Our university lab studies how people react to a robot's height, and I need a machine for that: a box-shaped social robot on wheels, stacked from modules so we can change its height between sessions. It drives up to someone, offers a tablet, pens and A5 forms, and backs away. One of us steers it with a game controller. We need four a year, for ourselves and partner labs.

The low build should stay under 1.05 m. The tall one should be at least 300 mm higher, but no more than 1.5 m. Students restack it by hand, without tools, so no module over 12 kg and no more than 23 kg in all. Keep the footprint within 500 by 500 mm, wheels included, and let it turn on the spot. The tablet is our 9.7 inch one, 236 by 164 by 7.5 mm. In the tall build its screen centre should be at least 1 m up. The top also has to carry 2 kg. It works indoors at 0.5 m/s or more, over 10 mm door mats and 1:12 ramps. It must stop within half a metre, on the ramp too, for legs in its way and if the controller drops out. Loaded and tall, it mustn't go over on a 10 degree slope. We want 4 hours of driving per charge from the 18 V slide-on tool packs we already own (113 by 75 by 62 mm, 5 Ah), and students must be able to swap them.

A small 3D printing workshop with a lathe and a mill will build it. Their largest print bed is 400 by 350 mm, and one technician assembles everything with hand tools.

**Design reasoning**

**What a tall, light tower asks of its base**

Everything heavy goes low. Drives, packs and electronics sit in the base, and the modules above are empty shells. I start from a budget of 17.5 kg for the tall build. Adding up filament and bought parts gives about 20 kg: base 10.8, each spacer 2.8, head with tablet 3.6. I size for that, and for 22 kg or 216 N with the payload.

A base 210 high, a 360 head and 360 spacers, with 10 mm of connector at each joint, repeat at a pitch of 370. One spacer gives 950, two give 1,320. A third would reach 1,690, over the limit. One spacer design serves both builds.

The load cases are the 1:12 ramp, which pulls back with 216 × 0.083 = 18 N plus about 6.5 N of rolling, and the 10 mm mat, which turns out to govern.

**Six wheels and one uneven floor**

Two driven wheels on the middle axle let it turn on the spot. Four casters stand at x = ±142 and y = ±154. Six rigid wheels would leave the driven ones hanging wherever the floor dips. Springs under the casters would cure that, but the tower would then rock on them. So the casters are rigid and the drives are sprung.

Swivel casters need room to swing, which pulls them inward and costs stability. Small ones also climb badly: a 50 mm wheel meets a 10 mm edge at a slope of 20/15 = 1.33, a 100 mm wheel at 30/40 = 0.75. I take bought 100 mm omni wheels in fixed forks. Their rollers let the base turn, and they need no swing room.

Each drive unit rides on a printed PETG rocker whose pin lies fore and aft, so thrust has no lever on the rocker. The spring gives 5.9 N/mm × 15.4 mm = 91 N. At 68 mm from the pin, against 150 mm at the tyre, 41 N of that reaches the floor. The unit's weight adds about 8 N, so each tyre has 49 N. At a grip of 0.6 the pair pushes 59 N, and about 52 N with the leading casters up on the mat. The mat asks about 44 N with rolling, or 44/2 × 0.065 = 1.4 Nm a wheel, so I choose 42 mm gearmotors rated at 1.6 Nm. A stiffer spring would grip better but take weight off the casters. As it is, they lift fore and aft at (216 − 99) × 0.154 − 0.4 = 17.6 Nm, where the 0.4 is for a centre of gravity 2 mm off the middle. A normal stop asks 29.1 N × 0.511 m = 14.9 Nm.

The wheels drop 7.6 and rise 6.5. The ramp's foot and crest each ask 154 × sin 2.4° = 6.4, so the rise has almost nothing to spare. The prints' tolerance can use that up, so the stops over the rockers must go higher.

The rim is dished, which brings the tyre's middle to 21 mm from the gearbox face. Thrust and weight then load the gearbox's shaft with about 60 N, or 110 N on a sill, against 200 N allowed, and no outer bearing is needed. The motor bracket is milled and the hub turned, both from 6061, because they set the wheel's alignment and must not creep. A key carries the torque, and one end screw holds the wheel on from outside.

**A joint that students can part**

Latches would hold well, but there would be several to work at every joint. A power connector would need aligning. I keep all wiring in the base, let the tablet run on its own cell, and clamp the modules with magnets. Sixteen pairs, 2 mm apart, should pull about 85 N. At 3 mm it would be 59 N, and a push of 27 N at the top would part the lowest joint, hardly more than tips the base. The base weighs 106 N, so it stays on the floor when a module is pulled off. Magnets are poor in shear, so a 299 mm spigot in a 300 mm circle and eight cones in dimples take the side load. Weight and magnets resist tipping at the lowest joint with (110 + 85) × 0.175 = 34 Nm. Braking at 1.2 m/s² asks about 11.2 × 1.2 × 0.7 = 9 Nm.

All three joints are alike and fit four ways round. Large prints shrink unequally, so ring and foot plate have radial screw slots that keep them centred. The ring's 204 mm opening comes from the packs: their rounded corners reach 99.8 from the centre, so they lift out with 2 mm to spare.

**Boxes larger than the bed**

A 400 mm square shell does not fit a bed 350 deep. Halving it would put a seam across the middle of each side and through the head's working parts. I cut at y = 130, just before the rear corners, which leaves a front 330 deep and a shallow back, glued along flanges with tongues. The front's 400 takes the bed's full width, and the 350 foot plate its full depth, so the workshop must confirm that reach, or both must shrink a little. At four a year, printing needs no tooling and allows 2 mm walls. The shells are white PLA, printed upright, and their rims grow inward at 45° without support.

The base's skirt is 428 square at the hem, so it becomes four PETG panels, each one face and one corner, joined by dovetails. Each carries a caster under a block that runs into its walls, so the casters' share of the upper modules' weight goes down the skirt and not through the chassis. The ribbed chassis hangs between the panels and carries the drives, packs and board.

The head has a recess with a grooved ledge, where the tablet leans back 18° and lifts out freely. The top panel has two pen wells and a tray of 160 by 220 for A5.

**Power and stopping**

Two packs give 2 × 18 × 5 = 180 Wh. They slide down onto docks on an upright bulkhead, with a 21 mm gap between them for a thumb. The control board stands on the other side. Each pack has its own fuse and diode, so neither charges the other. Packs, motors, switch and sensors have plugs that do not enter one another's sockets. Clips on the bulkhead hold the leads that pass over its top and round its front edge.

An ultrasonic sensor behind each face looks for legs. When the link is lost, the firmware, still to be written, makes the same stop as for legs, then shorts the motors through their bridges. Switching off, or a hung program, drops relays that cut the drive and brake the motors through resistors. The motors are shorted 1.2 s later.

**Building and servicing it**

The drive units go onto the chassis first, then the bulkhead and board. The side panels are lowered on, front and rear slide down their dovetails, and eight screws go in from below. Casters follow, then wheels through the arches, the deck connector and the packs. A wheel comes off later with the skirt in place: pull the magnetic cap and undo one screw.

**Check against the brief**

- Heights: met, 950 (under 1,050) and 1,320 (at least 300 more, at most 1,500), or 987 and 1,357 over the pens in their wells.
- Footprint: met, 444 by 428 within 500 by 500. Turning on the spot: met, as the casters roll sideways.
- Restacking: without tools, but the head takes 85 + 35 = 120 N straight up. Whether students manage that without handles isn't shown and must be tried. Swapping packs: met, by hand through the deck, once the modules are off.
- Mass: about 10.8 kg for the heaviest module and 20 kg in all. Inside the limits but over my budget; to be weighed.
- Screen centre: met, 1,154 against 1,000. The groove is 22 deep, which leaves the whole screen in view; at 36 its lowest 14 mm would stand down in the groove.
- Payload of 2 kg: met; spread over the tray's floor it gives about 1 MPa, and on a 20 mm spot at its middle about 7, against some 50 for PLA.
- Speed: met on the level at 18 V, 90 rpm × 0.408 m = 0.61 m/s. Up the ramp about 84 rpm or 0.57 m/s at 18 V, but near 15 V, with packs running low, about 67 rpm or 0.46 m/s: missed, so it needs a faster gear or an earlier cut-off; to be tested. Missed at a mat's edge, which is to be taken at 0.3 m/s at most. A slow key on the game controller holds it to that. Would that do?
- Ramp and mat: enough thrust on paper, but at the mat the casters need a grip of just over 0.5, and the tyres' own climb from rest √(65² − 55²)/55 = 0.63, more than the 0.6 I count on. So the tyres must grip better or be larger; to be tested.
- Normal stop: about 0.2 m on the level. Down the ramp, with the same 29 N of braking, 0.61² / (2 × (29 − 18)/22) = 0.37 m. To be tested once the firmware exists.
- Controller dropping out down the ramp: 0.43 m on paper, to be tested with the normal stop. The relays alone would miss: it would roll 0.18 m before a 0.3 s timeout, and the resistors then hold it only to about 0.29 m/s for 1.2 s, so it would need over 0.5 m. So the firmware makes the normal stop after 0.1 s without the link: 0.61 × 0.1 + 0.37 = 0.43 m. It then leaves the relays in and shorts the motors through their bridges. Dropping the relays at rest would let it roll on; with about 0.5 s lost in gathering speed, that is 0.29 × (1.2 − 0.5) = 0.2 m more. Downhill the motors would reach their free 100 rpm, or 0.68 m/s, and more on full packs. That would take 0.68 × 0.1 + 0.68² / (2 × (29 − 18)/22) = 0.53 m, so the firmware also holds it to 0.61 m/s, which it reckons from the motors' voltage and current. Brief radio gaps halt it too. Shorted motors may still creep at about 0.03 m/s, as there are no holding brakes. That would pass the half metre after (0.5 − 0.43) / 0.03 = 2.3 s, or about 4 s after a stop for legs, so on the ramp it takes the holding brakes to stay within it. Whatever drops the relays at speed, such as the stop key or the front button, still needs over 0.5 m down the ramp, so the resistors and the 1.2 s must be worked out anew.
- Slope of 10°: the uphill casters lift at about 9°, and I estimate that it goes over at 15°. To be tested.
- Running time: 180/30 = 6 h on a level floor, but 2.4 h at the full 75 W. Four hours hold if the average stays under 45 W; to be tested.

Weak spots remain. A firm push at the top can tip it. The casters must stand as far out as the 500 mm allow, sideways too, and the rockers then need more travel for the ramp. The lowest joint parts at 34 / 1.1 = 31 N, more than the 216 × 0.154 / 1.32 = 25 N that tips the base forward. Even at x and y = ±200 it goes over at 216 × 0.2 / 1.32 = 33 N or less, so a push test must show whether that is enough, and whether the joint must then hold more. Neither the wider stance nor any other change asked for here is in the model below yet, and all of them, with your word on the slow key, hold up its release. The sensors sit 147 up and miss table edges, so front and rear each need one more that looks up. One in the middle of a face may also miss legs before its corners, so the beams must be mapped, and sensors added where they fall short. There is no bumper, emergency button or holding brake. A bumper and a button at hand height must stop the drives, and the gearmotors need holding brakes that close only at rest, as locked wheels could throw it over. The packs leave only 20 mm behind the right motor, so the brakes' fit must be checked. The button's way past the joints has to be worked out, and the base has only 1.2 kg to spare. The rockers are plastic and will creep, so the tyres' load should be weighed after a month.

design.py (build123d, millimetres) builds the pieces and their assembly, and ends with product, the parts list, where each made piece names the folder of its shop programs. Its other words: bodies: what moves as one, the first standing still; joins: how the copies of a body hold; joints: a tree, each at 0 in the pose drawn; loose: taken away before the rest moves; lifted: off the floor for this move; stops: copies that meet at the end of a range; rolls: how it runs on the floor; springs: their two ends; cables: drawn only; order: each copy with the way it comes from, and how far; show: about six seconds of the product at work; comes_out: pulls right out; along: threaded on before the wire is fixed; in_place: wound, tied or threaded where it sits; carries: the load of its use; yearly: how many are made in a year; spec: the ratings, loads, sizes and flows of such a product; drives: what moves each axis; tools: tool points with their payload. Part 1 of 2:

FILE: design.py
"""Stackable service robot: a driven base, two spacers and a head that hold together by magnets."""
from collections import namedtuple
from functools import cache
from math import asin, atan, atan2, cos, degrees, hypot, radians, sin, sqrt

from build123d import *


# ---- The stack
HEIGHT, PITCH = 1320, 370
PLATE_T = 5                       # two plates make the dark gap between modules
MODULE_H = PITCH - 2 * PLATE_T
DECK_Z = HEIGHT - 3 * PITCH       # top of the base
DECKS = [DECK_Z + k * PITCH for k in range(3)]
FLOORS = [z + 2 * PLATE_T for z in DECKS]

# ---- White shells
MODULE_W, CORNER_R, EDGE_R = 400, 65, 15
BED_BEVEL = 9                     # the lower round runs out in a bevel that prints without support
SEAM_Y = 130                      # the printer's bed is 350 deep: the back is a glued part of its own
WALL, SKIN = 2, 2.4               # upright walls, level skins
RIM_W = 30                        # corbelled rim that closes a shell's top without support
SEAM_FLANGE, TONGUE, GLUE_GAP = (16, 6), 4, 0.3  # the flanges' faces are bonded with epoxy
SEAM_FLOAT = 1.2                  # play each side of the right tongue, for the prints' shrinkage; the left one locates the back

# ---- Head
RECESS_W, RECESS_DEPTH, RECESS_R, LEDGE_Z = 260, 100, 20, 100
GROOVE_L, GROOVE_W, GROOVE_FRONT = 210, 26, -181
GROOVE_DEPTH, PAD_T = 22, 2        # the whole screen stands clear of the ledge
WELL_D, WELLS = 65, [(-112, 120), (-112, -10)]
WELL_DEPTH = 84
TRAY_AT, TRAY, TRAY_DEPTH = (50, 52), (160, 220), 44
MOUTH_R = 3                       # blend round the mouths of the wells and the tray
TOP_MARGIN, TOP_T = 19, 4          # wells and tray hang from a panel that is glued into the rim
TOP_GAP = 0.7                     # room round the panel for the prints' shrinkage, filled flush with white epoxy
TOP_SEAT_Z = MODULE_H - TOP_T - 2  # underside of the panel's seat
TABLET, SCREEN = (164, 236, 7.5), (148, 197, 0.5)
EARPIECE, LENS_D, LENS_X = (24, 2), 5, 60  # in the tablet's upper bezel
PEN_D, PEN_L, MARKER_D, MARKER_L = 9, 145, 18, 114

# ---- Magnetic connector, the same at all three joints
PLATE_W, PLATE_R, PLATE_SEAM = 350, 54, 0.4
RING_D, OPENING_D = 300, 204
RING_T, RING_LAP, EAR_W = 6, 6, 13  # the ring's lip and ears lie under the top plates
EDGE_SCREW, CORNER_SCREW = (162, 66), 147.5
EDGE_SLOT = (6, 4.8)              # for these screws in ring and foot plate: length, and width to ISO 273 coarse
FOOT_POCKET = (10, 2.6)           # sinks an ISO 7380 M4 head anywhere along its slot
CORNER_MAGNET, RING_MAGNET = (143.5, 126), (121, 15)
MAGNET_D, MAGNET_T = 12, 2
DIMPLE_D, DIMPLE_FLOOR_D, DIMPLE_DEPTH = 25, 18, 2.4
MAGNET_GAP = 2                    # sixteen N35 pairs, north up, pull 85 N across it: less than the base weighs
SPIGOT_H, SPIGOT_WALL, SPIGOT_PLAY, STUD_TIP = 4, 4, 0.5, 1.8
BOSS_D = 14

# ---- Skirt of the base: four panels that each take one face and one corner
HEM_Z, HEM_W, HEM_R, SKIRT_TAPER = 14, 428, 75, 3.5
SHOULDER, SHOULDER_R = 13, 14
SKIRT_WALL = 4
VENT, VENT_Z = (36, 7), 175
PORT_D, PORT_PITCH, PORT_Z = 12, 26, 147
SWITCH_Z, SWITCH_RECESS_D, SWITCH_FACE = 102, 34, 197
SKIRT_SEAM = 92                   # from a face's middle to its seam, clear of the casters' blocks
SEAM_KNEE = 140                   # from here it runs square to the ring, under the top plates
SEAM_OUT, SEAM_POST, SEAM_Z = 189, 11, (106, 192)            # posts that carry the seams' dovetails
DOVETAIL, DOVETAIL_PLAY = (6, 10, 6), 0.2                    # neck, head and length
FRONT_LUG, SIDE_LUG, LUG_W, LUG_H = (70, 150), (178, 80), 16, 20
LUG_PILOT, LUG_PLAY = (10, 3.2), 0.4                         # spigots on the chassis that locate the lugs, eight layers high
LUG_HOLE_D = 5.8                                             # through them, ISO 273 coarse for M5
ARCH_PLAY, ARCH_RISE, ARCH_DROP = 4, 4, 8                    # the arch is drawn out for the wheel's travel

# ---- Drive
WHEEL_D, WHEEL_FACE = 130, 222
AXLE_Z = WHEEL_D / 2
TYRE_W, RIM_D, CAP_D, CAP_T = 22, 110, 122, 3
TYRE_STRETCH = 4                                             # its free bore is so much smaller than the rim
RIM_LIP, RIM_BEAD, RIM_WALL, WEB_T = (2, 3), (2, 8), 4, 12   # height and width of the lip and of the bead in the tyre's groove
CAP_PEG_R, CAP_PEG = 40, (10, 6)
CAP_SLOT = (12, 10.6)                                        # for each peg in the rim: length and width
GEARBOX, CAN, END_BOSS = (42, 46), (45, 60), (16, 3)         # diameter and length
PILOT_D, PILOT_L, MOTOR_PCD = 25, 2, 35                      # face of a 42 mm planetary gearmotor
SHAFT_D, SHAFT_L, SHAFT_STEP, SHAFT_TAP = 10, 20, (12, 3), 11  # the step is the hub's stop; the end is tapped M4
KEY, KEY_DEPTHS = (3, 14), (1.8, 1.4)                        # DIN 6885: width and length; depths in shaft and hub
END_WASHER = (16, 3)                                         # GN 184
BRACKET_W, BRACKET_T, BRACKET_L, FOOT_T, FOOT_OUT = 56, 10, 44, 10, 35
MOTOR_CBORE = (7.5, 4.5)
FOOT_MIDDLE, FOOT_PITCH = -19, (14, 36)                      # the foot's four holes, from the motor's face
BRACKET_HOLES = [(FOOT_MIDDLE + i * FOOT_PITCH[0] / 2, j * FOOT_PITCH[1] / 2) for i in (-1, 1) for j in (-1, 1)]
HUB_D, HUB_T, HUB_PCD, HUB_SPIGOT, HUB_NOSE_D = 40, 9, 30, (18, 5), 18
RIM_X = WHEEL_FACE - CAP_T - TYRE_W - RIM_LIP[1]             # inner edge of the wheel
MOTOR_X = WHEEL_FACE - CAP_T - WEB_T - SHAFT_L               # front face of the gearbox
HUB_L = SHAFT_L - SHAFT_STEP[1] + HUB_SPIGOT[1]
KEY_Z = (SHAFT_STEP[1] + SHAFT_L) / 2
MOTOR_POST = (-GEARBOX[1] - CAN[1] + 6, 2.5, CAN[0] / 2 + 4)  # tip of a terminal post
CABLE_TIE, CABLE_TIE_Z = (4.8, 1.2), MOTOR_POST[0] + 10

# ---- Chassis: with its brim it fits the printer's bed
CHASSIS_Z, CHASSIS_T, RIB_T, RIB_TOP = 16, 6, 4, 56
CHASSIS_TOP = CHASSIS_Z + CHASSIS_T
CHASSIS_SINK_D = 11.3             # for ISO 10642 M5, with room for the steps of the layers
CHASSIS_CROSS, CHASSIS_SPINE = (374, 196), (172, 320)
ROCKER_BAY, PIN_WINDOW = (135, 96), 10  # inner edge and width of the floor's notches; ways through the ribs for the pivot pins

# ---- Casters: omni wheels in rigid forks. Their rollers let the robot turn, and they need no room to swing, so large ones stand far out
CASTER_X, CASTER_Y, CASTER_H = 142, 154, 116
CASTER_R, CASTER_AXLE, FORK_T = 50, 8, 2
CASTER_PLATE, CASTER_HOLES = (76, 50, 2), (64, 38)
ROLLER, ROLLER_PIN, ROLLER_PLAY = (20, 40), 4, 0.5          # diameter and length; its pin; play at each end
ROLLER_ROW, ROLLERS_A_ROW = 9, 4                            # a row lies so far to each side of the wheel's middle
ROLLER_OUT, CASTER_W = CASTER_R - ROLLER[0] / 2, 2 * ROLLER_ROW + ROLLER[0]
FORK_GAP = CASTER_W + 4
CASTER_BLOCK = (80, 54, 16)                                 # width, depth and least height of the skirt's blocks that carry them

# ---- Rockers: each drive unit swings about a pin that lies fore and aft, so neither thrust nor braking lifts a tyre
PIVOT_X, PIVOT_Z, PIVOT_R = 58, 33, 8
ROCKER_W, ROCKER_T, ROCKER_PAD_T = 92, 10, 14
ROCKER_RIB = (20, 10)                                       # width and height of the rib under the spring
ROCKER_L = MOTOR_X - 3 - PIVOT_X
ROCKER_PAD_Z = AXLE_Z - FOOT_OUT - PIVOT_Z                  # the face that carries the bracket, from the pivot
CHEEK_T, CHEEK_W, PIVOT_PLAY = 10, 20, 0.3
PIN_D, PIN_GROOVE_D, PIN_GROOVE_W, PIN_END, CLIP_T = 8, 6, 0.8, 2.5, 0.7
PIN_GRIP = ROCKER_W + 2 * (CHEEK_T + 2 * PIVOT_PLAY)
PIN_L = PIN_GRIP + 2 * (PIN_GROOVE_W + PIN_END)
SPRING_ARM, SPRING_Y, STOP_SLOT = 68, -36, (10.5, 9)
DROOP_GAP, DROOP_BLOCK_W = 3.8, 14                          # the wheel drops 7.6 before the rocker meets the chassis
BUMP_GAP, BUMP_FIN = 5.5, (38, 12, 160)                     # it rises 6.5 to two fins under the deck: y, thickness, inner edge
STOP_SHOULDER, STOP_HEAD, STOP_THREAD = (8, 60), (13, 5.5), (6, 11)  # ISO 7379
STOP_WASHER = (16, 8.4, 1.6)                                # ISO 7089 M8
SPRING_Z = PIVOT_Z + PIVOT_R + ROCKER_RIB[1]
DROOP_Z = PIVOT_Z + PIVOT_R - ROCKER_T - DROOP_GAP
SPRING_D, SPRING_WIRE, SPRING_COILS, SPRING_FREE = 14, 1.8, 10, 50
SPRING_L = DROOP_Z + STOP_SHOULDER[1] - STOP_WASHER[2] - SPRING_Z

# ---- Ultrasonic range sensors behind the four pairs of ports
SENSOR, SENSOR_CAN = (48, 22, 1.6), (16, 12)                # its board; diameter and height of a transducer, whose grille is as wide as a port
SENSOR_HOLE, SENSOR_OUT = (21.5, 8.5), 191                  # a corner hole; from the robot's middle to the board's front
SENSOR_BOSS, SENSOR_PLAY = 10, 0.3

# ---- Bulkhead, packs and board
BULKHEAD_X, BULKHEAD_T, BULKHEAD_W, BULKHEAD_TOP = -12, 8, 184, 182  # X: the face that carries the docks
BULKHEAD_FOOT = (32, 6)
CLIP_OUT, CLIP_PLAY, SWITCH_CLIP_Z, SENSOR_CLIP_Z = 6, 0.4, 136, 166  # clips for the leads, on its top and front edges
TOP_CLIP_Z, FRONT_CLIP_Y = BULKHEAD_TOP + CLIP_OUT, -BULKHEAD_W / 2 - CLIP_OUT
BULKHEAD_SCREWS = [(BULKHEAD_X - 23, y) for y in (-76, -20, 20, 76)]
PACK, PACK_Y, PACK_Z = (62, 75, 113), 48, 72              # 18 V slide pack: depth, width, length; a thumb fits between the two
RAIL_W, RAIL_NECK, RAIL_T, RAIL_H, RAIL_L = 52, 44, 4, 11, 92  # its slide rail
DOCK_W, DOCK_T, DOCK_STOP, DOCK_PLAY = 72, 8, 14, 0.3
DOCK_SCREWS = [(y, z) for y in (-16, 16) for z in (34, 78)]    # from the pack's lower end
BLADE_Y, BLADE, LEAD_Z, DOCK_SINK = 12, (6, 1, 18), -7, 2.5
BOARD, BOARD_Z, BOARD_HOLES, STANDOFF_L = (170, 90, 1.6), 134, (160, 80), 8
BOARD_X = BULKHEAD_X - BULKHEAD_T - STANDOFF_L
SWITCH_D, SWITCH_L, WIRE_D, SWITCH_WIRE_D = 22, 36, 2.6, 1.7

# ---- Plugs: packs, motors, switch and sensors each have a family of their own, and none enters another's socket
Plug = namedtuple("Plug", "poles pitch hole body top")         # body: the socket's; top: of the plug in it, above the board
XT30 = Plug(2, 5, 1.8, (10.2, 5.2, 10.7), 18)
JST_VH = Plug(2, 3.96, 1.7, (7.9, 8.5, 9.4), 16)
JST_XH = Plug(2, 2.5, 1, (7.4, 5.8, 7), 10)
JST_PH = Plug(3, 2, 0.75, (7.9, 4.5, 6), 8)
PLUG_SEAT, PLUG_GRIP = 3, 0.04
SOCKETS = {"front pack": (43, -36, XT30), "rear pack": (-43, -36, XT30), "switch": (74, 24, JST_XH),
           "left motor": (22, -8.5, JST_VH), "right motor": (22, 33.5, JST_VH),
           **{f"{face} sensor": (-78, 29 - 8 * k, JST_PH) for k, face in enumerate(("right", "front", "left", "rear"))}}

# ---- Fasteners: clearance hole, and head diameter, head height and key by thread size
CLEAR = {3: 3.4, 4: 4.5, 5: 5.5}
CAP_HEAD = {2: (3.8, 2, 1.5), 3: (5.5, 3, 2.5), 4: (7, 4, 3), 5: (8.5, 5, 4)}
SUNK_HEAD = {4: (8.96, 2.48, 2.5), 5: (11.2, 3.1, 3)}
BUTTON_HEAD = {4: (7.6, 2.2, 2.5)}
WASHER = (9, 4.3, 0.8)            # ISO 7089 M4
UP = (Align.CENTER, Align.CENTER, Align.MIN)
DOWN = (Align.CENTER, Align.CENTER, Align.MAX)
FACE_ANGLES = (0, 90, 180, 270)   # front, right, rear, left


def insert_r(thread):
    """Radius of the hole that the stock heat-set inserts ask for."""
    return (thread + 1) / 2


def fourfold(x, y):
    """A point and its mirror image in the diagonal, in all four quarters."""
    return [p for a, b in ((x, y), (y, x)) for p in ((a, b), (-b, a), (-a, -b), (b, -a))]


def mirrored(x, y):
    """Rear right, rear left, front left, front right."""
    return [(x, y), (-x, y), (-x, -y), (x, -y)]


def level(points, z):
    return [(x, y, z) for x, y in points]


def on_circle(r, count, start):
    return [(r * cos(radians(start + k * 360 / count)), r * sin(radians(start + k * 360 / count))) for k in range(count)]


def radial_slots(points, size):
    """Slots that point at the origin: they keep two prints centred on each other, however unequally these shrink."""
    with BuildSketch() as slots:
        with Locations(*[Location((x, y), degrees(atan2(y, x))) for x, y in points]):
            SlotOverall(*size)
    return slots.sketch


EDGE_SCREWS, CORNER_SCREWS = fourfold(*EDGE_SCREW), mirrored(CORNER_SCREW, CORNER_SCREW)
CORNER_MAGNETS, RING_MAGNETS = fourfold(*CORNER_MAGNET), fourfold(*RING_MAGNET)
LUGS = mirrored(*FRONT_LUG) + mirrored(*SIDE_LUG)
MOTOR_SCREWS, WHEEL_SCREWS, CAP_PEGS = on_circle(MOTOR_PCD / 2, 4, 45), on_circle(HUB_PCD / 2, 4, 45), on_circle(CAP_PEG_R, 4, 0)
STUD_MAGNET_Z = -2 * PLATE_T - DIMPLE_DEPTH + MAGNET_GAP
BOARD_SCREWS = mirrored(BOARD_HOLES[0] / 2, BOARD_HOLES[1] / 2)
CASTERS, CASTER_SCREWS = mirrored(CASTER_X, CASTER_Y), mirrored(CASTER_HOLES[0] / 2, CASTER_HOLES[1] / 2)
CASTER_INSERTS = [(x + u, y + v) for x, y in CASTERS for u, v in CASTER_SCREWS]
PIVOTS = [(s * PIVOT_X, 0) for s in (-1, 1)]                 # left, right
SPRINGS = [(s * (PIVOT_X + SPRING_ARM), s * SPRING_Y) for s in (-1, 1)]
SENSOR_SCREWS = mirrored(*SENSOR_HOLE)[:2]
# A caster wheel's rollers, each along its own z; one row stands in the gaps of the other
ROLLER_PLACES = [Rot(0, 0, (k + step) * 360 / ROLLERS_A_ROW) * Location((ROLLER_OUT, 0, z), (90, 0, 0))
                 for z, step in ((ROLLER_ROW, 0), (-ROLLER_ROW, 0.5)) for k in range(ROLLERS_A_ROW)]
DOCK_HOLES = [(s * PACK_Y + y, PACK_Z + z) for s in (-1, 1) for y, z in DOCK_SCREWS]


# ================================================================ White shells
def shell_block(inset):
    """A module's rounded block, drawn in by a wall for the room inside it."""
    low = SKIN if inset else 0
    with BuildPart() as block:
        with BuildSketch(Plane.XY.offset(low)):
            RectangleRounded(MODULE_W - 2 * inset, MODULE_W - 2 * inset, CORNER_R - inset)
        extrude(amount=MODULE_H - 2 * low)
        chamfer(block.edges().group_by(Axis.Z)[0], BED_BEVEL - inset / 2)
        fillet(block.edges().filter_by(Plane.XY).group_by(Axis.Z)[1], EDGE_R - inset)
    return block.part


@cache
def shell_floor():
    """Bosses for the foot plate's inserts, and the flanges along the seam."""
    with BuildPart() as floor:
        with Locations(*level(EDGE_SCREWS, SKIN / 2)):
            Cylinder(BOSS_D / 2, 12 - SKIN / 2, align=UP)
        with Locations(*[(s * (MODULE_W - SEAM_FLANGE[0] - WALL) / 2, SEAM_Y) for s in (-1, 1)]):
            Box(SEAM_FLANGE[0], 2 * SEAM_FLANGE[1], MODULE_H - EDGE_R + 2, align=UP)
    return floor.part


def floor_opening():
    with BuildPart() as opening:
        with BuildSketch():
            RectangleRounded(RING_D, RING_D, BOSS_D)
        extrude(amount=SKIN)
    return opening.part


def seam_cutter(play, right_play):
    """All that lies behind the seam, with the two tongues that reach forward."""
    with BuildPart() as cutter:
        with Locations((0, SEAM_Y, -1)):
            Box(2 * MODULE_W, MODULE_W, MODULE_H + 2, align=(Align.CENTER, Align.MIN, Align.MIN))
        for s, side_play in ((-1, play), (1, right_play)):
            with BuildSketch(Plane.YZ.offset(s * (MODULE_W - SEAM_FLANGE[0] - WALL) / 2)):
                with Locations((SEAM_Y, MODULE_H / 2)):
                    Trapezoid(MODULE_H - 2 * RIM_W + 4 * play, TONGUE + play, 45, rotation=90, align=(Align.CENTER, Align.MIN))
            extrude(amount=TONGUE / 2 + side_play, both=True)
    return cutter.part


def front_part(whole):
    with BuildPart() as front:
        add(whole)
        add(seam_cutter(GLUE_GAP, SEAM_FLOAT), mode=Mode.SUBTRACT)
    return front.part


def back_part(whole):
    with BuildPart() as back:
        add(whole)
        add(seam_cutter(0, 0), mode=Mode.INTERSECT)
    return back.part


def gusset(point, way, top, reach):
    """A screw boss that hangs from a wall on a 45 degree slope; way is the direction of that wall."""
    with BuildPart() as boss:
        with BuildSketch(Plane((*point, top), x_dir=(*way, 0), z_dir=(way[1], -way[0], 0))):
            Polygon((-BOSS_D / 2, 0), (-BOSS_D / 2, -12), (reach, -12 - reach - BOSS_D / 2), (reach, 0), align=None)
        extrude(amount=BOSS_D / 2, both=True)
    return boss.part


def outward(x, y):
    return (x / abs(x), 0) if abs(x) > abs(y) else (0, y / abs(y))


def corbel(top):
    """The rim of a shell, which grows in from its walls at 45 degrees up to this height."""
    with BuildPart() as rim:
        with Locations((0, 0, top - RIM_W)):
            Box(MODULE_W + 2, MODULE_W + 2, RIM_W + EDGE_R, align=UP)
        with BuildSketch(Plane.XY.offset(top - RIM_W)):
            RectangleRounded(MODULE_W, MODULE_W, CORNER_R)
        extrude(amount=RIM_W, taper=45, mode=Mode.SUBTRACT)
    return rim.part


@cache
def spacer():
    inner = MODULE_W / 2 - WALL
    with BuildPart() as room:
        add(shell_block(WALL))
        add(corbel(MODULE_H - SKIN), mode=Mode.SUBTRACT)
        extrude(room.faces().sort_by(Axis.Z)[-1], amount=SKIN)
        add(floor_opening())
        # Gussets under the top plates' screws; those at the edges also carry the ring's ears
        for point in EDGE_SCREWS:
            add(gusset(point, outward(*point), MODULE_H - RING_T, inner + 1 - EDGE_SCREW[0]), mode=Mode.SUBTRACT)
        for x, y in CORNER_SCREWS:
            reach = CORNER_R - WALL + 1 - sqrt(2) * (CORNER_SCREW + CORNER_R - MODULE_W / 2)
            add(gusset((x, y), (x / hypot(x, y), y / hypot(x, y)), MODULE_H, reach), mode=Mode.SUBTRACT)
        add(shell_floor(), mode=Mode.SUBTRACT)
    with BuildPart() as shell:
        add(shell_block(0))
        fillet(shell.edges().group_by(Axis.Z)[-1], EDGE_R)
        add(room.part, mode=Mode.SUBTRACT)
        with Locations(*level(EDGE_SCREWS, MODULE_H - RING_T), *level(CORNER_SCREWS, MODULE_H)):
            Cylinder(insert_r(4), 12, align=DOWN, mode=Mode.SUBTRACT)
        with Locations(*EDGE_SCREWS):
            Cylinder(insert_r(4), 12, align=UP, mode=Mode.SUBTRACT)
    return shell.part


def recessed_block(inset):
    """The head's block with the tablet recess, drawn in by a wall for the room inside it."""
    with BuildPart() as recess:
        with Locations((0, RECESS_DEPTH - MODULE_W / 2 + inset, LEDGE_Z - (SKIN if inset else 0))):
            Box(RECESS_W + 2 * inset, 2 * RECESS_DEPTH, MODULE_H, align=(Align.CENTER, Align.MAX, Align.MIN))
        fillet(recess.edges().filter_by(Axis.Z) if inset else recess.edges(), RECESS_R + inset)
    with BuildPart() as block:
        add(shell_block(inset))
        add(recess.part, mode=Mode.SUBTRACT)
    return block.part


def top_outline(margin):
    """The head's top behind the recess, so far inside its edges."""
    front = RECESS_DEPTH - MODULE_W / 2 + margin
    with BuildSketch() as outline:
        with Locations((0, front)):
            Rectangle(MODULE_W - 2 * margin, MODULE_W / 2 - margin - front, align=(Align.CENTER, Align.MIN))
        fillet(outline.vertices().group_by(Axis.Y)[-1], CORNER_R - margin)
        fillet(outline.vertices().group_by(Axis.Y)[0], RIM_W - margin + 2)
    return outline.sketch


@cache
def head():
    with BuildPart() as room:
        add(recessed_block(WALL))
        # Posts behind the cheeks' rounded edges
        with Locations(*[(s * RECESS_W / 2, -MODULE_W / 2, LEDGE_Z) for s in (-1, 1)]):
            Box(EDGE_R + 10, EDGE_R + 10, MODULE_H, rotation=(0, 0, 45), align=UP, mode=Mode.SUBTRACT)
        add(corbel(TOP_SEAT_Z), mode=Mode.SUBTRACT)
        # The corbel runs round the recess too, and closes the cheeks
        with BuildSketch(Plane.XY.offset(TOP_SEAT_Z - RIM_W)):
            with Locations((0, RECESS_DEPTH - MODULE_W / 2)):
                RectangleRounded(RECESS_W, 3 * RECESS_DEPTH, RECESS_R, align=(Align.CENTER, Align.MAX))
        extrude(amount=RIM_W + 1, taper=-45, mode=Mode.SUBTRACT)
        extrude(room.faces().sort_by(Axis.Z)[-1], amount=MODULE_H - SKIN - TOP_SEAT_Z)
        # The sill that holds the tablet's groove
        with Locations((0, GROOVE_FRONT + GROOVE_W + WALL, LEDGE_Z - GROOVE_DEPTH - SKIN)):
            Box(RECESS_W + 2 * EDGE_R + 2, RECESS_DEPTH, GROOVE_DEPTH + SKIN + RECESS_R, align=(Align.CENTER, Align.MAX, Align.MIN), mode=Mode.SUBTRACT)
        add(floor_opening())
        add(shell_floor(), mode=Mode.SUBTRACT)
    with BuildPart() as shell:
        add(recessed_block(0))
        mouth = [e for e in shell.faces().sort_by(Axis.Y)[0].edges() if e.center().Z > LEDGE_Z / 2 and abs(e.center().X) < RECESS_W / 2 + 1]
        fillet([*mouth, *shell.edges().group_by(Axis.Z)[-1]], EDGE_R)
        with BuildSketch(Plane.XY.offset(LEDGE_Z)):
            with Locations((0, GROOVE_FRONT + GROOVE_W / 2)):
                RectangleRounded(GROOVE_L, GROOVE_W, 4)
        extrude(amount=-GROOVE_DEPTH, mode=Mode.SUBTRACT)
        add(room.part, mode=Mode.SUBTRACT)
        with BuildSketch(Plane.XY.offset(MODULE_H)):
            add(top_outline(TOP_MARGIN - TOP_GAP))
        extrude(amount=-TOP_T, mode=Mode.SUBTRACT)
        with Locations(*EDGE_SCREWS):
            Cylinder(insert_r(4), 12, align=UP, mode=Mode.SUBTRACT)
    return shell.part


def make_head_top():
    """The panel with the two pen wells and the tray; z = 0 is the head's top."""
    with BuildPart() as panel:
        with BuildSketch():
            add(top_outline(TOP_MARGIN))
        extrude(amount=-TOP_T)
        for wall, skin, mode in ((WALL, SKIN, Mode.ADD), (0, 0, Mode.SUBTRACT)):
            with Locations(*WELLS):
                Cylinder(WELL_D / 2 + wall, WELL_DEPTH + skin, align=DOWN, mode=mode)
            with BuildSketch():
                with Locations(TRAY_AT):
                    RectangleRounded(TRAY[0] + 2 * wall, TRAY[1] + 2 * wall, 4 + wall)
            extrude(amount=-TRAY_DEPTH - skin, mode=mode)
        fillet([edge for mouth in panel.faces().sort_by(Axis.Z)[-1].inner_wires() for edge in mouth.edges()], MOUTH_R)
    return panel.part


def make_spacer_shell():
    return front_part(spacer())


def make_spacer_back():
    return back_part(spacer())


def make_head_shell():
    return front_part(head())


def make_head_back():
    return back_part(head())


PAD = (GROOVE_L - 1, GROOVE_W - 1, 4)  # length, width, corner radius


def make_ledge_pad():
    """Rubber strip under the tablet's foot."""
    with BuildPart() as pad:
        with BuildSketch():
            RectangleRounded(*PAD)
        extrude(amount=PAD_T)
    return pad.part


# ================================================================ Connector
def make_top_plate():
    with BuildPart() as plate:
        with BuildSketch():
            RectangleRounded(PLATE_W, PLATE_W, PLATE_R)
            Circle(RING_D / 2, mode=Mode.SUBTRACT)
            with Locations((PLATE_SEAM / 2, PLATE_SEAM / 2)):
                Rectangle(PLATE_W, PLATE_W, align=Align.MIN, mode=Mode.INTERSECT)
        extrude(amount=PLATE_T)
        chamfer(plate.edges().group_by(Axis.Z)[-1].filter_by(GeomType.CIRCLE).sort_by(SortBy.RADIUS)[-1], 1)
        with Locations(*level([EDGE_SCREW, EDGE_SCREW[::-1], CORNER_SCREWS[0]], PLATE_T)):
            CounterSinkHole(CLEAR[4] / 2, SUNK_HEAD[4][0] / 2, counter_sink_angle=90)
        with Locations(*level([CORNER_MAGNET, CORNER_MAGNET[::-1]], PLATE_T)):
            Hole(MAGNET_D / 2 + 0.1, MAGNET_T)
    return plate.part


def ring_outline(play):
    with BuildSketch() as outline:
        Circle(RING_D / 2 + RING_LAP + play)
        for x, y in EDGE_SCREWS:
            dx, dy = outward(x, y)
            SlotCenterPoint((x - 15 * dx, y - 15 * dy), (x, y), EAR_W + 2 * play)
        fillet([v for v in outline.vertices() if abs(hypot(v.X, v.Y) - RING_D / 2 - RING_LAP - play) < 0.01 and min(abs(v.X), abs(v.Y)) > 1], 2)
    return outline.sketch


def make_socket_ring():
    with BuildPart() as ring:
        with BuildSketch():
            add(ring_outline(0))
            Circle(OPENING_D / 2, mode=Mode.SUBTRACT)
            add(radial_slots(EDGE_SCREWS, EDGE_SLOT), mode=Mode.SUBTRACT)
        extrude(amount=-RING_T)
        chamfer([e for e in ring.edges().group_by(Axis.Z)[-1].filter_by(GeomType.CIRCLE) if abs(e.radius - OPENING_D / 2) < 0.1], 1)
        with Locations(*RING_MAGNETS):
            Cone(DIMPLE_FLOOR_D / 2, DIMPLE_D / 2, DIMPLE_DEPTH, align=DOWN, mode=Mode.SUBTRACT)
            Hole(MAGNET_D / 2 + 0.1, DIMPLE_DEPTH + MAGNET_T)
    return ring.part


def make_foot_plate():
    """A module's underside: the spigot enters the top plates' circle, and the studs the ring's dimples."""
    with BuildPart() as foot:
        with BuildSketch():
            RectangleRounded(PLATE_W, PLATE_W, PLATE_R)
            Circle(OPENING_D / 2, mode=Mode.SUBTRACT)
            add(radial_slots(EDGE_SCREWS, EDGE_SLOT), mode=Mode.SUBTRACT)
        extrude(amount=-PLATE_T)
        with BuildSketch(Plane.XY.offset(-PLATE_T)):
            Circle(RING_D / 2 - SPIGOT_PLAY)
            Circle(RING_D / 2 - SPIGOT_PLAY - SPIGOT_WALL, mode=Mode.SUBTRACT)
        extrude(amount=-SPIGOT_H)
        chamfer(foot.edges().group_by(Axis.Z)[0].sort_by(SortBy.RADIUS)[-1], 2)
        with Locations(*level(RING_MAGNETS, -PLATE_T)):
            Cylinder(DIMPLE_D / 2 - SPIGOT_PLAY, PLATE_T, align=DOWN)
        with Locations(*level(RING_MAGNETS, -2 * PLATE_T)):
            Cone(DIMPLE_FLOOR_D / 2 - SPIGOT_PLAY, DIMPLE_D / 2 - SPIGOT_PLAY, STUD_TIP, align=DOWN)
        with Locations(*RING_MAGNETS):
            Hole(MAGNET_D / 2 + 0.1, -STUD_MAGNET_Z)
        with Locations(*CORNER_MAGNETS):
            Hole(MAGNET_D / 2 + 0.1, PLATE_T - MAGNET_GAP)
        with Locations(*level(EDGE_SCREWS, -PLATE_T)):
            Cylinder(FOOT_POCKET[0] / 2, FOOT_POCKET[1], align=UP, mode=Mode.SUBTRACT)
    return foot.part


# ================================================================ Base
def skirt_block(inset):
    with BuildPart() as block:
        with BuildSketch(Plane.XY.offset(HEM_Z)):
            RectangleRounded(HEM_W - 2 * inset, HEM_W - 2 * inset, HEM_R - inset)
        extrude(amount=DECK_Z - HEM_Z - inset, taper=SKIRT_TAPER)
        chamfer(block.edges().group_by(Axis.Z)[-1], SHOULDER - inset / 2)
        fillet(block.edges().filter_by(Plane.XY).group_by(Axis.Z)[1], SHOULDER_R - inset)
    return block.part


def face_plane(angle, out, z):
    """Looking at one of the base's four faces; angle 0 is the front."""
    return Plane(Rot(0, 0, angle) * Plane.XZ.offset(out).shift_origin((0, -out, z)).location)


SENSOR_PLANES = [face_plane(angle, SENSOR_OUT, PORT_Z) for angle in FACE_ANGLES]


def seam_place(angle):
    """The lower end of the seam at the left of a face; x points from the side panel into the front or rear one."""
    return Rot(0, 0, angle) * Location((-SKIRT_SEAM, -SEAM_OUT, SEAM_Z[0]), (0, 0, 2 * angle))


def dovetail_outline(play):
    neck, head, length = DOVETAIL
    with BuildSketch() as outline:
        Polygon((0, -neck / 2 - play), (length + play, -head / 2 - play), (length + play, head / 2 + play), (0, neck / 2 + play), align=None)
    return outline.sketch


def dovetail():
    """A side panel's tongue, with a ramp at its top."""
    with BuildPart() as tongue:
        extrude(dovetail_outline(0), SEAM_Z[1] - SEAM_Z[0])
        chamfer(tongue.edges().group_by(Axis.Z)[-1].sort_by(Axis.X)[-1], DOVETAIL[2] - 0.5)
    return tongue.part


def dovetail_groove():
    """Open below, where it has a lead-in."""
    with BuildPart() as groove:
        loft([dovetail_outline(DOVETAIL_PLAY + 1), Pos(0, 0, 1) * dovetail_outline(DOVETAIL_PLAY)])
        extrude(groove.faces().sort_by(Axis.Z)[-1], SEAM_Z[1] - SEAM_Z[0])
    return groove.part


@cache
def skirt():
    with BuildPart() as room:
        add(skirt_block(SKIRT_WALL))
        # Posts at the seams, lugs that stand on the chassis, bosses under the deck
        with PolarLocations(0, 4):
            with Locations((-SKIRT_SEAM, SEAM_POST - SEAM_OUT, SEAM_Z[0])):
                Box(2 * SEAM_POST, 40, DECK_Z, align=(Align.CENTER, Align.MAX, Align.MIN), mode=Mode.SUBTRACT)
        for point in LUGS:
            dx, dy = outward(*point)
            reach = HEM_W / 2 - max(map(abs, point))
            with BuildSketch(Plane((*point, CHASSIS_TOP), x_dir=(dx, dy, 0), z_dir=(dy, -dx, 0))):
                Polygon((-LUG_W / 2, 0), (reach, 0), (reach, LUG_H + reach + LUG_W / 2), (-LUG_W / 2, LUG_H), align=None)
            extrude(amount=LUG_W / 2, both=True, mode=Mode.SUBTRACT)
        with Locations(*level(EDGE_SCREWS, DECK_Z)):
            Box(EAR_W + 9, EAR_W + 9, RING_T + 12, align=DOWN, mode=Mode.SUBTRACT)
        with Locations(*level(CORNER_SCREWS, DECK_Z)):
            Cylinder(BOSS_D / 2, RING_T + 12, align=DOWN, mode=Mode.SUBTRACT)
        # A block in each corner puts the tower's weight straight onto a caster
        width, depth, low = CASTER_BLOCK
        reach = HEM_W / 2 - CASTER_Y
        for x, y in CASTERS:
            dy = y / CASTER_Y
            with BuildSketch(Plane((x / CASTER_X * (CASTER_X + width / 2), y, CASTER_H), x_dir=(0, dy, 0), z_dir=(dy, 0, 0))):
                Polygon((-depth / 2, 0), (reach, 0), (reach, low + reach + depth / 2), (-depth / 2, low), align=None)
            extrude(amount=width, both=True, mode=Mode.SUBTRACT)
        # Two bosses for each range sensor
        reach, half = HEM_W / 2 - SENSOR_OUT, SENSOR_BOSS / 2
        with BuildSketch(*[Plane(at.location * Location((x, y, 0), (0, -90, 0))) for at in SENSOR_PLANES for x, y in SENSOR_SCREWS]):
            Polygon((0, -half), (reach, -half), (reach, half + reach), (0, half), align=None)
        extrude(amount=half, both=True, mode=Mode.SUBTRACT)
    with BuildPart() as shell:
        add(skirt_block(0))
        add(room.part, mode=Mode.SUBTRACT)
        with BuildSketch(Plane.XY.offset(DECK_Z)):
            add(ring_outline(SPIGOT_PLAY))
        extrude(amount=-RING_T, mode=Mode.SUBTRACT)
        with Locations(*level(EDGE_SCREWS + CORNER_SCREWS, DECK_Z)):
            Hole(insert_r(4), RING_T + 12)
        with Locations(*[Location((x, y, CHASSIS_TOP), (180, 0, 0)) for x, y in LUGS]):
            CounterBoreHole(insert_r(5), LUG_PILOT[0] / 2 + LUG_PLAY, LUG_PILOT[1], LUG_PILOT[1] + 13)
        with Locations(*level(CASTER_INSERTS, CASTER_H)):
            Cylinder(insert_r(4), 12, align=UP, mode=Mode.SUBTRACT)
        with Locations(*map(seam_place, FACE_ANGLES)):
            add(dovetail_groove(), mode=Mode.SUBTRACT)
        with BuildSketch(*[face_plane(angle, SEAM_OUT, VENT_Z) for angle in FACE_ANGLES]):
            RectangleRounded(*VENT, 2)
            with Locations((-PORT_PITCH / 2, PORT_Z - VENT_Z), (PORT_PITCH / 2, PORT_Z - VENT_Z)):
                Circle(PORT_D / 2)
        extrude(amount=30, mode=Mode.SUBTRACT)
        # Seats that bring the transducers close behind the ports, and holes for the sensors' inserts
        with BuildSketch(*SENSOR_PLANES):
            with GridLocations(PORT_PITCH, 0, 2, 1):
                Circle(SENSOR_CAN[0] / 2 + SENSOR_PLAY)
        extrude(amount=SENSOR_CAN[1] + SENSOR_PLAY, mode=Mode.SUBTRACT)
        with BuildSketch(*SENSOR_PLANES):
            with Locations(*SENSOR_SCREWS):
                Circle(insert_r(2))
        extrude(amount=7, mode=Mode.SUBTRACT)
    return shell.part


def skirt_panel(angle):
    """One face of the skirt with the corner to its right, and its share of the deck."""
    seam, knee = SKIRT_SEAM, SEAM_KNEE
    with BuildPart() as panel:
        with BuildSketch():
            Polygon((0, 0), (-seam, -knee), (-seam, -HEM_W), (HEM_W, -HEM_W), (HEM_W, -seam), (knee, -seam), align=None, rotation=angle)
        extrude(amount=DECK_Z + 1)
        add(skirt(), mode=Mode.INTERSECT)
    return panel.part


def make_skirt_front():
    """With the round recess for the main switch."""
    cup_r, cup_back = SWITCH_RECESS_D / 2 + SKIRT_WALL, SWITCH_FACE - SKIRT_WALL
    with BuildPart() as cup:
        with BuildSketch(face_plane(0, cup_back, SWITCH_Z)):
            Circle(cup_r)
        extrude(amount=30, taper=-30)
        add(skirt_block(SKIRT_WALL / 2), mode=Mode.INTERSECT)
    with BuildPart() as panel:
        add(skirt_panel(0))
        add(cup.part)
        with Locations(face_plane(0, SWITCH_FACE, SWITCH_Z)):
            Cylinder(SWITCH_RECESS_D / 2, 30, align=UP, mode=Mode.SUBTRACT)
            Cylinder(SWITCH_D / 2 + 0.15, SKIRT_WALL, align=DOWN, mode=Mode.SUBTRACT)
    return panel.part


def make_skirt_side():
    """With the wheel's arch, and a fin each side of the axle that ends the rocker's rise."""
    fin_y, fin_t, fin_x = BUMP_FIN
    with BuildPart() as fins:
        with Locations(*[(fin_x, s * fin_y, PIVOT_Z + ROCKER_PAD_Z + BUMP_GAP) for s in (-1, 1)]):
            Box(HEM_W / 2 - fin_x, fin_t, DECK_Z, align=(Align.MIN, Align.CENTER, Align.MIN))
        # The seam's post runs down to the lug, and stiffens the leg beside the arch
        with Locations((SEAM_OUT - SEAM_POST, -SKIRT_SEAM, CHASSIS_TOP + LUG_H)):
            Box(HEM_W / 2, SEAM_POST, SEAM_Z[0], align=Align.MIN)
        add(skirt_block(SKIRT_WALL / 2), mode=Mode.INTERSECT)
    with BuildPart() as panel:
        add(skirt_panel(90))
        add(fins.part)
        with Locations(seam_place(90), seam_place(180)):
            add(dovetail())
        with BuildSketch(face_plane(90, RIM_X - 2 * ARCH_PLAY, AXLE_Z + (ARCH_RISE - ARCH_DROP) / 2)):
            SlotCenterToCenter(ARCH_RISE + ARCH_DROP, WHEEL_D + 2 * ARCH_PLAY, rotation=90)
        extrude(amount=30, mode=Mode.SUBTRACT)
    return panel.part


def make_skirt_rear():
    return skirt_panel(180)


def teardrop(r):
    """A lying hole's outline, with its roof toward x."""
    pitch = radians(55)
    with BuildSketch() as outline:
        with BuildLine():
            arc = ThreePointArc((r * cos(pitch), r * sin(pitch)), (-r, 0), (r * cos(pitch), -r * sin(pitch)))
            Polyline(arc @ 1, (r / cos(pitch), 0), arc @ 0)
        make_face()
    return outline.sketch


def make_chassis():
    """Ribbed floor that hangs in the skirt, with the cheeks of the two rockers."""
    rib_y, edge_y = (ROCKER_BAY[1] + RIB_T) / 2, (CHASSIS_CROSS[1] - RIB_T) / 2
    end_x, end_y = (out - LUG_W / 2 - RIB_T for out in (SIDE_LUG[0], FRONT_LUG[1]))
    cheek_y = ROCKER_W / 2 + PIVOT_PLAY
    with BuildPart() as chassis:
        with BuildSketch(Plane.XY.offset(CHASSIS_Z)) as plan:
            Rectangle(*CHASSIS_CROSS)
            Rectangle(*CHASSIS_SPINE)
            with PolarLocations(ROCKER_BAY[0], 2):
                Rectangle(WHEEL_D, ROCKER_BAY[1], align=(Align.MIN, Align.CENTER), mode=Mode.SUBTRACT)
            fillet(plan.vertices(), 5)
        extrude(amount=CHASSIS_T)
        # Deep ribs run from lug to lug, and carry each rocker's cheeks
        with BuildSketch(Plane.XY.offset(CHASSIS_TOP)):
            for y, half in ((rib_y, end_x), (edge_y, end_x), (end_y, FRONT_LUG[0])):
                with GridLocations(0, 2 * y, 1, 2):
                    Rectangle(2 * half + RIB_T, RIB_T)
            with Locations(*[(x, 0) for x in (BULKHEAD_SCREWS[0][0], BULKHEAD_X - BULKHEAD_T / 2, -BULKHEAD_SCREWS[0][0])]):
                Rectangle(RIB_T, 2 * end_y)
            for x, y in ((FRONT_LUG[0], end_y), (end_x, edge_y)):
                with Locations(*mirrored(x, (rib_y + y) / 2)):
                    Rectangle(RIB_T, y - rib_y)
            with Locations(*BULKHEAD_SCREWS):
                Circle(BOSS_D / 2)
            with Locations(*mirrored(PIVOT_X, cheek_y + CHEEK_T / 2)):
                Rectangle(CHEEK_W, CHEEK_T)
        extrude(amount=RIB_TOP - CHASSIS_TOP)
        chamfer([e for e in chassis.edges().group_by(Axis.Z)[-1] if abs(abs(e.center().Y) - cheek_y) < 0.01], 1)
        # Bores for the pivot pins, and windows in the ribs beyond them; both have roofs that print without support
        seats = [Plane((x, y, PIVOT_Z), x_dir=(0, 0, 1), z_dir=(0, 1, 0)) for x, _ in PIVOTS for y in (-cheek_y - CHEEK_T, cheek_y)]
        bore_r = PIN_D / 2 + 0.1
        with BuildSketch(*seats):
            add(teardrop(bore_r))
        extrude(amount=CHEEK_T, mode=Mode.SUBTRACT)
        for seat in seats:
            loft([seat * teardrop(bore_r + 0.5), seat.offset(0.5) * teardrop(bore_r)], mode=Mode.SUBTRACT)
        with BuildSketch(*[Plane.ZX.offset(s * y) for y in (edge_y, end_y) for s in (-1, 1)]):
            with Locations(*[(PIVOT_Z, x) for x, _ in PIVOTS]):
                add(teardrop(PIN_WINDOW / 2))
        extrude(amount=RIB_T / 2, both=True, mode=Mode.SUBTRACT)
        # The block that anchors a spring's screw also ends the rocker's drop
        with Locations(*[(x, 0, CHASSIS_TOP) for x, _ in SPRINGS]):
            Box(DROOP_BLOCK_W, 2 * rib_y, DROOP_Z - CHASSIS_TOP, align=UP)
        with Locations(*level(SPRINGS, DROOP_Z)):
            Hole(insert_r(6), DROOP_Z - CHASSIS_Z)
        with Locations(*level(BULKHEAD_SCREWS, RIB_TOP)):
            Hole(insert_r(4), 12)
        with Locations(*level(LUGS, CHASSIS_TOP)):
            Cylinder(LUG_PILOT[0] / 2, LUG_PILOT[1], align=UP)
        chamfer(chassis.edges().filter_by_position(Axis.Z, CHASSIS_TOP + LUG_PILOT[1] - 0.1, CHASSIS_TOP + LUG_PILOT[1] + 0.1).filter_by(GeomType.CIRCLE), 0.8)
        with Locations(*[Location((x, y, CHASSIS_Z), (180, 0, 0)) for x, y in LUGS]):
            CounterSinkHole(LUG_HOLE_D / 2, CHASSIS_SINK_D / 2, CHASSIS_T + LUG_PILOT[1], 90)
    return chassis.part


def make_bulkhead():
    """Upright wall between the packs and the board."""
    back, toe = BULKHEAD_X - BULKHEAD_T, BULKHEAD_X - BULKHEAD_FOOT[0]
    with BuildPart() as wall:
        with BuildSketch(Plane.YZ.offset(back)) as face:
            with Locations((0, RIB_TOP)):
                Rectangle(BULKHEAD_W, BULKHEAD_TOP - RIB_TOP, align=(Align.CENTER, Align.MIN))
            fillet(face.vertices().group_by(Axis.Y)[-1], 6)
            # Clips whose necks are narrower than a wire
            for place, wire, count in ((Location((0, TOP_CLIP_Z)), WIRE_D, 3), (Location((FRONT_CLIP_Y, SWITCH_CLIP_Z), 90), SWITCH_WIRE_D, 2),
                                       (Location((FRONT_CLIP_Y, SENSOR_CLIP_Z), 90), WIRE_D, 1)):
                with Locations(place):
                    Rectangle(count * wire + 9, 2 * CLIP_OUT)
                    SlotOverall(count * (wire + CLIP_PLAY) + CLIP_PLAY, wire + CLIP_PLAY, mode=Mode.SUBTRACT)
                    Rectangle(wire - CLIP_PLAY, CLIP_OUT, align=(Align.CENTER, Align.MIN), mode=Mode.SUBTRACT)
            # Ways for the packs' leads, and holes for the inserts
            with Locations((-PACK_Y, PACK_Z + LEAD_Z + 3), (PACK_Y, PACK_Z + LEAD_Z + 3)):
                SlotOverall(2 * BLADE_Y + 12, 11, mode=Mode.SUBTRACT)
            with Locations(*DOCK_HOLES):
                Circle(insert_r(4), mode=Mode.SUBTRACT)
            with Locations(*[(y, BOARD_Z + z) for y, z in BOARD_SCREWS]):
                Circle(insert_r(3), mode=Mode.SUBTRACT)
        extrude(amount=BULKHEAD_T)
        with Locations((BULKHEAD_X, 0, RIB_TOP)):
            Box(BULKHEAD_FOOT[0], BULKHEAD_W, BULKHEAD_FOOT[1], align=(Align.MAX, Align.CENTER, Align.MIN))
        for y in (-88, 0, 88):
            with BuildSketch(Plane.XZ.offset(y)):
                Polygon((back, RIB_TOP), (back, RIB_TOP + 36), (toe, RIB_TOP + BULKHEAD_FOOT[1]), (toe, RIB_TOP), align=None)
            extrude(amount=RIB_T / 2, both=True)
        with Locations(*level(BULKHEAD_SCREWS, RIB_TOP + BULKHEAD_FOOT[1])):
            Hole(CLEAR[4] / 2, BULKHEAD_FOOT[1])
    return wall.part


def make_control_board():
    with BuildPart() as board:
        with BuildSketch():
            RectangleRounded(*BOARD[:2], 3)
            with Locations(*BOARD_SCREWS):
                Circle(1.6, mode=Mode.SUBTRACT)
            for x, y, kind in SOCKETS.values():
                with Locations((x, y)), GridLocations(kind.pitch, 0, kind.poles, 1):
                    Circle(kind.hole / 2, mode=Mode.SUBTRACT)
        extrude(amount=BOARD[2])
    return board.part

def make_rocker():
    """Cranked arm under a drive unit; its origin is on the pivot, x points to the wheel, and the crank's step locates the bracket."""
    step = MOTOR_X + BRACKET_T - BRACKET_L - PIVOT_PLAY - PIVOT_X
    knee, under, sole = step - ROCKER_PAD_T, PIVOT_R - ROCKER_T, ROCKER_PAD_Z - ROCKER_PAD_T
    bore_r = (PIN_D + PIVOT_PLAY) / 2
    with BuildPart() as rocker:
        with BuildSketch(Plane.XZ) as side:
            Polygon((0, under), (knee, under), (knee, sole), (ROCKER_L, sole), (ROCKER_L, ROCKER_PAD_Z), (step, ROCKER_PAD_Z),
                    (step, PIVOT_R), (0, PIVOT_R), align=None)
            fillet([v for v in side.vertices() if abs(v.X - knee) < 0.01], 4)
            Circle(PIVOT_R)
            Circle(bore_r, mode=Mode.SUBTRACT)
        extrude(amount=ROCKER_W / 2, both=True)
        chamfer([e for e in rocker.edges().filter_by(GeomType.CIRCLE) if abs(e.radius - bore_r) < 0.01], 0.5)
        # The rib lies along the edge that is printed first
        top = PIVOT_R + ROCKER_RIB[1]
        with BuildSketch(Plane.XZ.offset(ROCKER_W / 2)):
            Polygon((0, PIVOT_R), (step, PIVOT_R), (step, top), (2 * ROCKER_RIB[1], top), align=None)
        extrude(amount=-ROCKER_RIB[0])
        # The way for the spring's screw has 45 degree corners, so it prints without support
        with BuildSketch(Plane.XY.offset(under)) as slot:
            with Locations((SPRING_ARM, SPRING_Y)):
                Rectangle(*STOP_SLOT)
            chamfer(slot.vertices(), STOP_SLOT[1] / 4)
        extrude(amount=top - under, mode=Mode.SUBTRACT)
        with Locations(*[(MOTOR_X - PIVOT_X + x, y, ROCKER_PAD_Z) for x, y in BRACKET_HOLES]):
            Hole(insert_r(5), ROCKER_PAD_T)
    return rocker.part


def make_pivot_pin():
    """Grooved for two DIN 6799 clips of size 6."""
    with BuildPart() as pin:
        Cylinder(PIN_D / 2, PIN_L)
        chamfer(pin.edges().filter_by(GeomType.CIRCLE), 0.5)
        for s in (-1, 1):
            with BuildSketch(Plane.XY.offset(s * PIN_GRIP / 2)):
                Circle(PIN_D)
                Circle(PIN_GROOVE_D / 2, mode=Mode.SUBTRACT)
            extrude(amount=s * PIN_GROOVE_W, mode=Mode.SUBTRACT)
    return pin.part


def make_rocker_spring():
    return tube(SPRING_D, SPRING_D - 2 * SPRING_WIRE, SPRING_L)


# ================================================================ Drive unit: z runs outward along the axle
def make_motor_bracket():
    """Angle that centres the gearmotor by its pilot; z = 0 is the motor's face, and the foot lies toward -y."""
    with BuildPart() as bracket:
        with BuildSketch():
            Circle(BRACKET_W / 2)
            Rectangle(BRACKET_W, FOOT_OUT, align=(Align.CENTER, Align.MAX))
        extrude(amount=BRACKET_T)
        with Locations((0, -FOOT_OUT, 0)):
            Box(BRACKET_W, FOOT_T, BRACKET_L - BRACKET_T, align=(Align.CENTER, Align.MIN, Align.MAX))
        Hole(PILOT_D / 2)
        chamfer([e for e in bracket.edges().filter_by(GeomType.CIRCLE) if e.radius < PILOT_D / 2 + 0.1], 0.4)
        with Locations(*level(MOTOR_SCREWS, BRACKET_T)):
            CounterBoreHole(CLEAR[4] / 2, MOTOR_CBORE[0] / 2, MOTOR_CBORE[1], BRACKET_T)
        with Locations(*[Location((y, -FOOT_OUT, x), (90, 0, 0)) for x, y in BRACKET_HOLES]):
            Hole(CLEAR[5] / 2, FOOT_T)
    return bracket.part


def make_wheel_hub():
    """Keyed to the shaft, and drawn against its step by the end screw; z = 0 is the face that carries the rim."""
    with BuildPart() as hub:
        Cylinder(HUB_SPIGOT[0] / 2, HUB_SPIGOT[1], align=UP)
        Cylinder(HUB_D / 2, HUB_T, align=DOWN)
        Cylinder(HUB_NOSE_D / 2, HUB_L - HUB_SPIGOT[1], align=DOWN)
        rims = hub.edges().filter_by(GeomType.CIRCLE)
        chamfer([*rims.group_by(Axis.Z)[0], *rims.group_by(Axis.Z)[-1], *rims.group_by(SortBy.RADIUS)[-1]], 0.5)
        Hole(SHAFT_D / 2 + 0.01)
        chamfer(hub.edges().group_by(Axis.Z)[0].sort_by(SortBy.RADIUS)[0], 0.3)
        Box(SHAFT_D / 2 + KEY_DEPTHS[1], KEY[0], 2 * HUB_L, align=(Align.MIN, Align.CENTER, Align.CENTER), mode=Mode.SUBTRACT)
        with Locations(*WHEEL_SCREWS):
            Hole(2)
    return hub.part


def bead_outline(r, middle):
    """Radius and height of the corners of the rim's bead, and of the tyre's groove."""
    high, half = RIM_BEAD[0], RIM_BEAD[1] / 2
    return [(r, middle - half), (r + high, middle - half + high), (r + high, middle + half - high), (r, middle + half)]


def make_wheel_rim():
    """Dished, so that the tyre runs close to the gearbox; z = 0 is the face that meets the hub."""
    r, tread = RIM_D / 2, WEB_T - TYRE_W
    edge, bore = tread - RIM_LIP[1], HUB_SPIGOT[0] / 2 + 0.1
    with BuildPart() as rim:
        with BuildSketch(Plane.XZ):
            Polygon((bore, 0), (r - RIM_WALL, 0), (r - RIM_WALL, edge), (r + RIM_LIP[0], edge), (r + RIM_LIP[0], tread - RIM_LIP[0]),
                    (r, tread), *bead_outline(r, tread + TYRE_W / 2), (r, WEB_T), (bore, WEB_T), align=None)
        revolve(axis=Axis.Z)
        chamfer(rim.edges().group_by(Axis.Z)[-1].sort_by(SortBy.RADIUS)[-1], 1)
        with Locations(*level(WHEEL_SCREWS, WEB_T)):
            CounterSinkHole(CLEAR[4] / 2, SUNK_HEAD[4][0] / 2, WEB_T, 90)
        extrude(radial_slots(CAP_PEGS, CAP_SLOT), WEB_T, mode=Mode.SUBTRACT)
    return rim.part


def make_wheel_cap():
    """The wheel's plain face. Pegs locate it and magnets hold it on the wheel's screws, so it pulls off from outside."""
    with BuildPart() as cap:
        Cylinder(CAP_D / 2, CAP_T, align=UP)
        with Locations(*CAP_PEGS):
            Cylinder(CAP_PEG[0] / 2, CAP_PEG[1], align=DOWN)
        chamfer([*cap.edges().group_by(Axis.Z)[0], *cap.edges().group_by(Axis.Z)[-1]], 1)
        with Locations(*WHEEL_SCREWS):
            Cylinder(MAGNET_D / 2 + 0.1, MAGNET_T, align=UP, mode=Mode.SUBTRACT)
    return cap.part


# ================================================================ Bought units
def tube(outer, inner, length, align=UP):
    with BuildPart() as ring:
        Cylinder(outer / 2, length, align=align)
        Hole(inner / 2)
    return ring.part


def make_tyre():
    """The tread as fitted, the bore as sold."""
    with BuildPart() as tyre:
        Cylinder(WHEEL_D / 2, TYRE_W, align=UP)
        fillet(tyre.edges().filter_by(GeomType.CIRCLE), 3)
        Hole((RIM_D - TYRE_STRETCH) / 2)
        with BuildSketch(Plane.XZ):
            Polygon(*bead_outline((RIM_D - TYRE_STRETCH) / 2, TYRE_W / 2), align=None)
        revolve(axis=Axis.Z, mode=Mode.SUBTRACT)
    return tyre.part


def make_gearmotor():
    with BuildPart() as motor:
        Cylinder(PILOT_D / 2 - 0.02, PILOT_L, align=UP)
        Cylinder(GEARBOX[0] / 2, GEARBOX[1], align=DOWN)
        with Locations((0, 0, -GEARBOX[1])):
            Cylinder(CAN[0] / 2, CAN[1], align=DOWN)
            Cylinder(END_BOSS[0] / 2, CAN[1] + END_BOSS[1], align=DOWN)
        with Locations(*[(s * MOTOR_POST[1], MOTOR_POST[2], MOTOR_POST[0]) for s in (-1, 1)]):
            Box(3, 6, 3, align=(Align.CENTER, Align.MAX, Align.CENTER))
        with Locations((0, 0, PILOT_L)):
            CounterBoreHole(SHAFT_STEP[0] / 2 + 0.02, 10.5, 0.5, 20)
        with Locations(*level(MOTOR_SCREWS, 0)):
            Cylinder(2, 8, align=DOWN, mode=Mode.SUBTRACT)
    return motor.part


def make_shaft_key():
    """Lies along z, in its place on the shaft."""
    with BuildPart() as key:
        with BuildSketch(Plane.YZ.offset(SHAFT_D / 2 - KEY_DEPTHS[0])):
            SlotOverall(KEY[1], KEY[0], rotation=90)
        extrude(amount=KEY[0])
    return key.part


def make_motor_shaft():
    with BuildPart() as shaft:
        Cylinder(SHAFT_D / 2, SHAFT_L, align=UP)
        chamfer(shaft.edges().group_by(Axis.Z)[-1], 0.5)
        with Locations((0, 0, SHAFT_STEP[1])):
            Cylinder(SHAFT_STEP[0] / 2, SHAFT_STEP[1] + 20 - PILOT_L - 0.05, align=DOWN)
        with Locations((0, 0, KEY_Z)):
            add(make_shaft_key(), mode=Mode.SUBTRACT)
        with Locations((0, 0, SHAFT_L)):
            Hole(2, SHAFT_TAP)
    return shaft.part


def make_end_washer():
    with BuildPart() as washer:
        Cylinder(END_WASHER[0] / 2, END_WASHER[1], align=UP)
        with Locations((0, 0, END_WASHER[1])):
            CounterSinkHole(WASHER[1] / 2, SUNK_HEAD[4][0] / 2, counter_sink_angle=90)
    return washer.part


def make_cable_tie():
    """Holds a motor's two wires down on its can, ahead of the terminals."""
    r, (width, band) = CAN[0] / 2, CABLE_TIE
    with BuildPart() as tie:
        with BuildSketch():
            for out, mode in ((band, Mode.ADD), (0, Mode.SUBTRACT)):
                Circle(r + out, mode=mode)
                with Locations((0, r + WIRE_D + out)):
                    Trapezoid(r + 2 * out, 5 + out, 35, align=(Align.CENTER, Align.MAX), mode=mode)
        extrude(amount=width)
        with Locations((r, 0, width / 2)):
            Box(5, 7, 7, align=(Align.MIN, Align.CENTER, Align.CENTER))
    return tie.part


def make_caster_plate():
    """Mounting plate; z = 0 is the floor."""
    with BuildPart() as plate:
        with BuildSketch(Plane.XY.offset(CASTER_H)):
            RectangleRounded(*CASTER_PLATE[:2], 5)
            with Locations(*CASTER_SCREWS):
                Circle(CLEAR[4] / 2, mode=Mode.SUBTRACT)
        extrude(amount=-CASTER_PLATE[2])
    return plate.part


def make_caster_fork():
    """With its axle; it comes welded under the plate."""
    top, half = CASTER_H - CASTER_PLATE[2], CASTER_PLATE[1] / 2
    with BuildPart() as fork:
        with BuildSketch(Plane.YZ):
            Polygon((-half, top), (-11, CASTER_R), (11, CASTER_R), (half, top), align=None)
            with Locations((0, CASTER_R)):
                Circle(11)
        extrude(amount=FORK_GAP / 2 + FORK_T, both=True)
        Box(FORK_GAP, 2 * half, top - FORK_T, align=UP, mode=Mode.SUBTRACT)
        with Locations((0, 0, CASTER_R)):
            Cylinder(CASTER_AXLE / 2, FORK_GAP + 4 * FORK_T, rotation=(0, 90, 0))
    return fork.part


def make_caster_wheel():
    """Two stars on one hub, with the pins that the rollers run on."""
    with BuildPart() as star:
        Cylinder(CASTER_R - 2, 12)
        with PolarLocations(ROLLER_OUT, ROLLERS_A_ROW):
            Box(ROLLER[0] + 2, ROLLER[1] + 2 * ROLLER_PLAY, ROLLER[0], mode=Mode.SUBTRACT)
            Cylinder(ROLLER_PIN / 2, ROLLER[1] + 2 * ROLLER_PLAY, rotation=(90, 0, 0))
    with BuildPart() as wheel:
        with Locations(Pos(0, 0, ROLLER_ROW), Location((0, 0, -ROLLER_ROW), (0, 0, 180 / ROLLERS_A_ROW))):
            add(star.part)
        Cylinder(ROLLER_OUT - ROLLER[0], 2 * ROLLER_ROW)
        Cylinder(CASTER_AXLE, FORK_GAP - 0.4)
        Hole(CASTER_AXLE / 2 + 0.05)
    return wheel.part


def make_caster_roller():
    """A barrel whose flank is an arc of the wheel's rim."""
    half, bore_r = ROLLER[1] / 2, ROLLER_PIN / 2 + 0.05
    end_r = sqrt(CASTER_R ** 2 - half ** 2) - ROLLER_OUT
    with BuildPart() as roller:
        with BuildSketch(Plane.XZ):
            with BuildLine():
                ThreePointArc((end_r, -half), (ROLLER[0] / 2, 0), (end_r, half))
                Polyline((end_r, half), (bore_r, half), (bore_r, -half), (end_r, -half))
            make_face()
        revolve(axis=Axis.Z)
    return roller.part
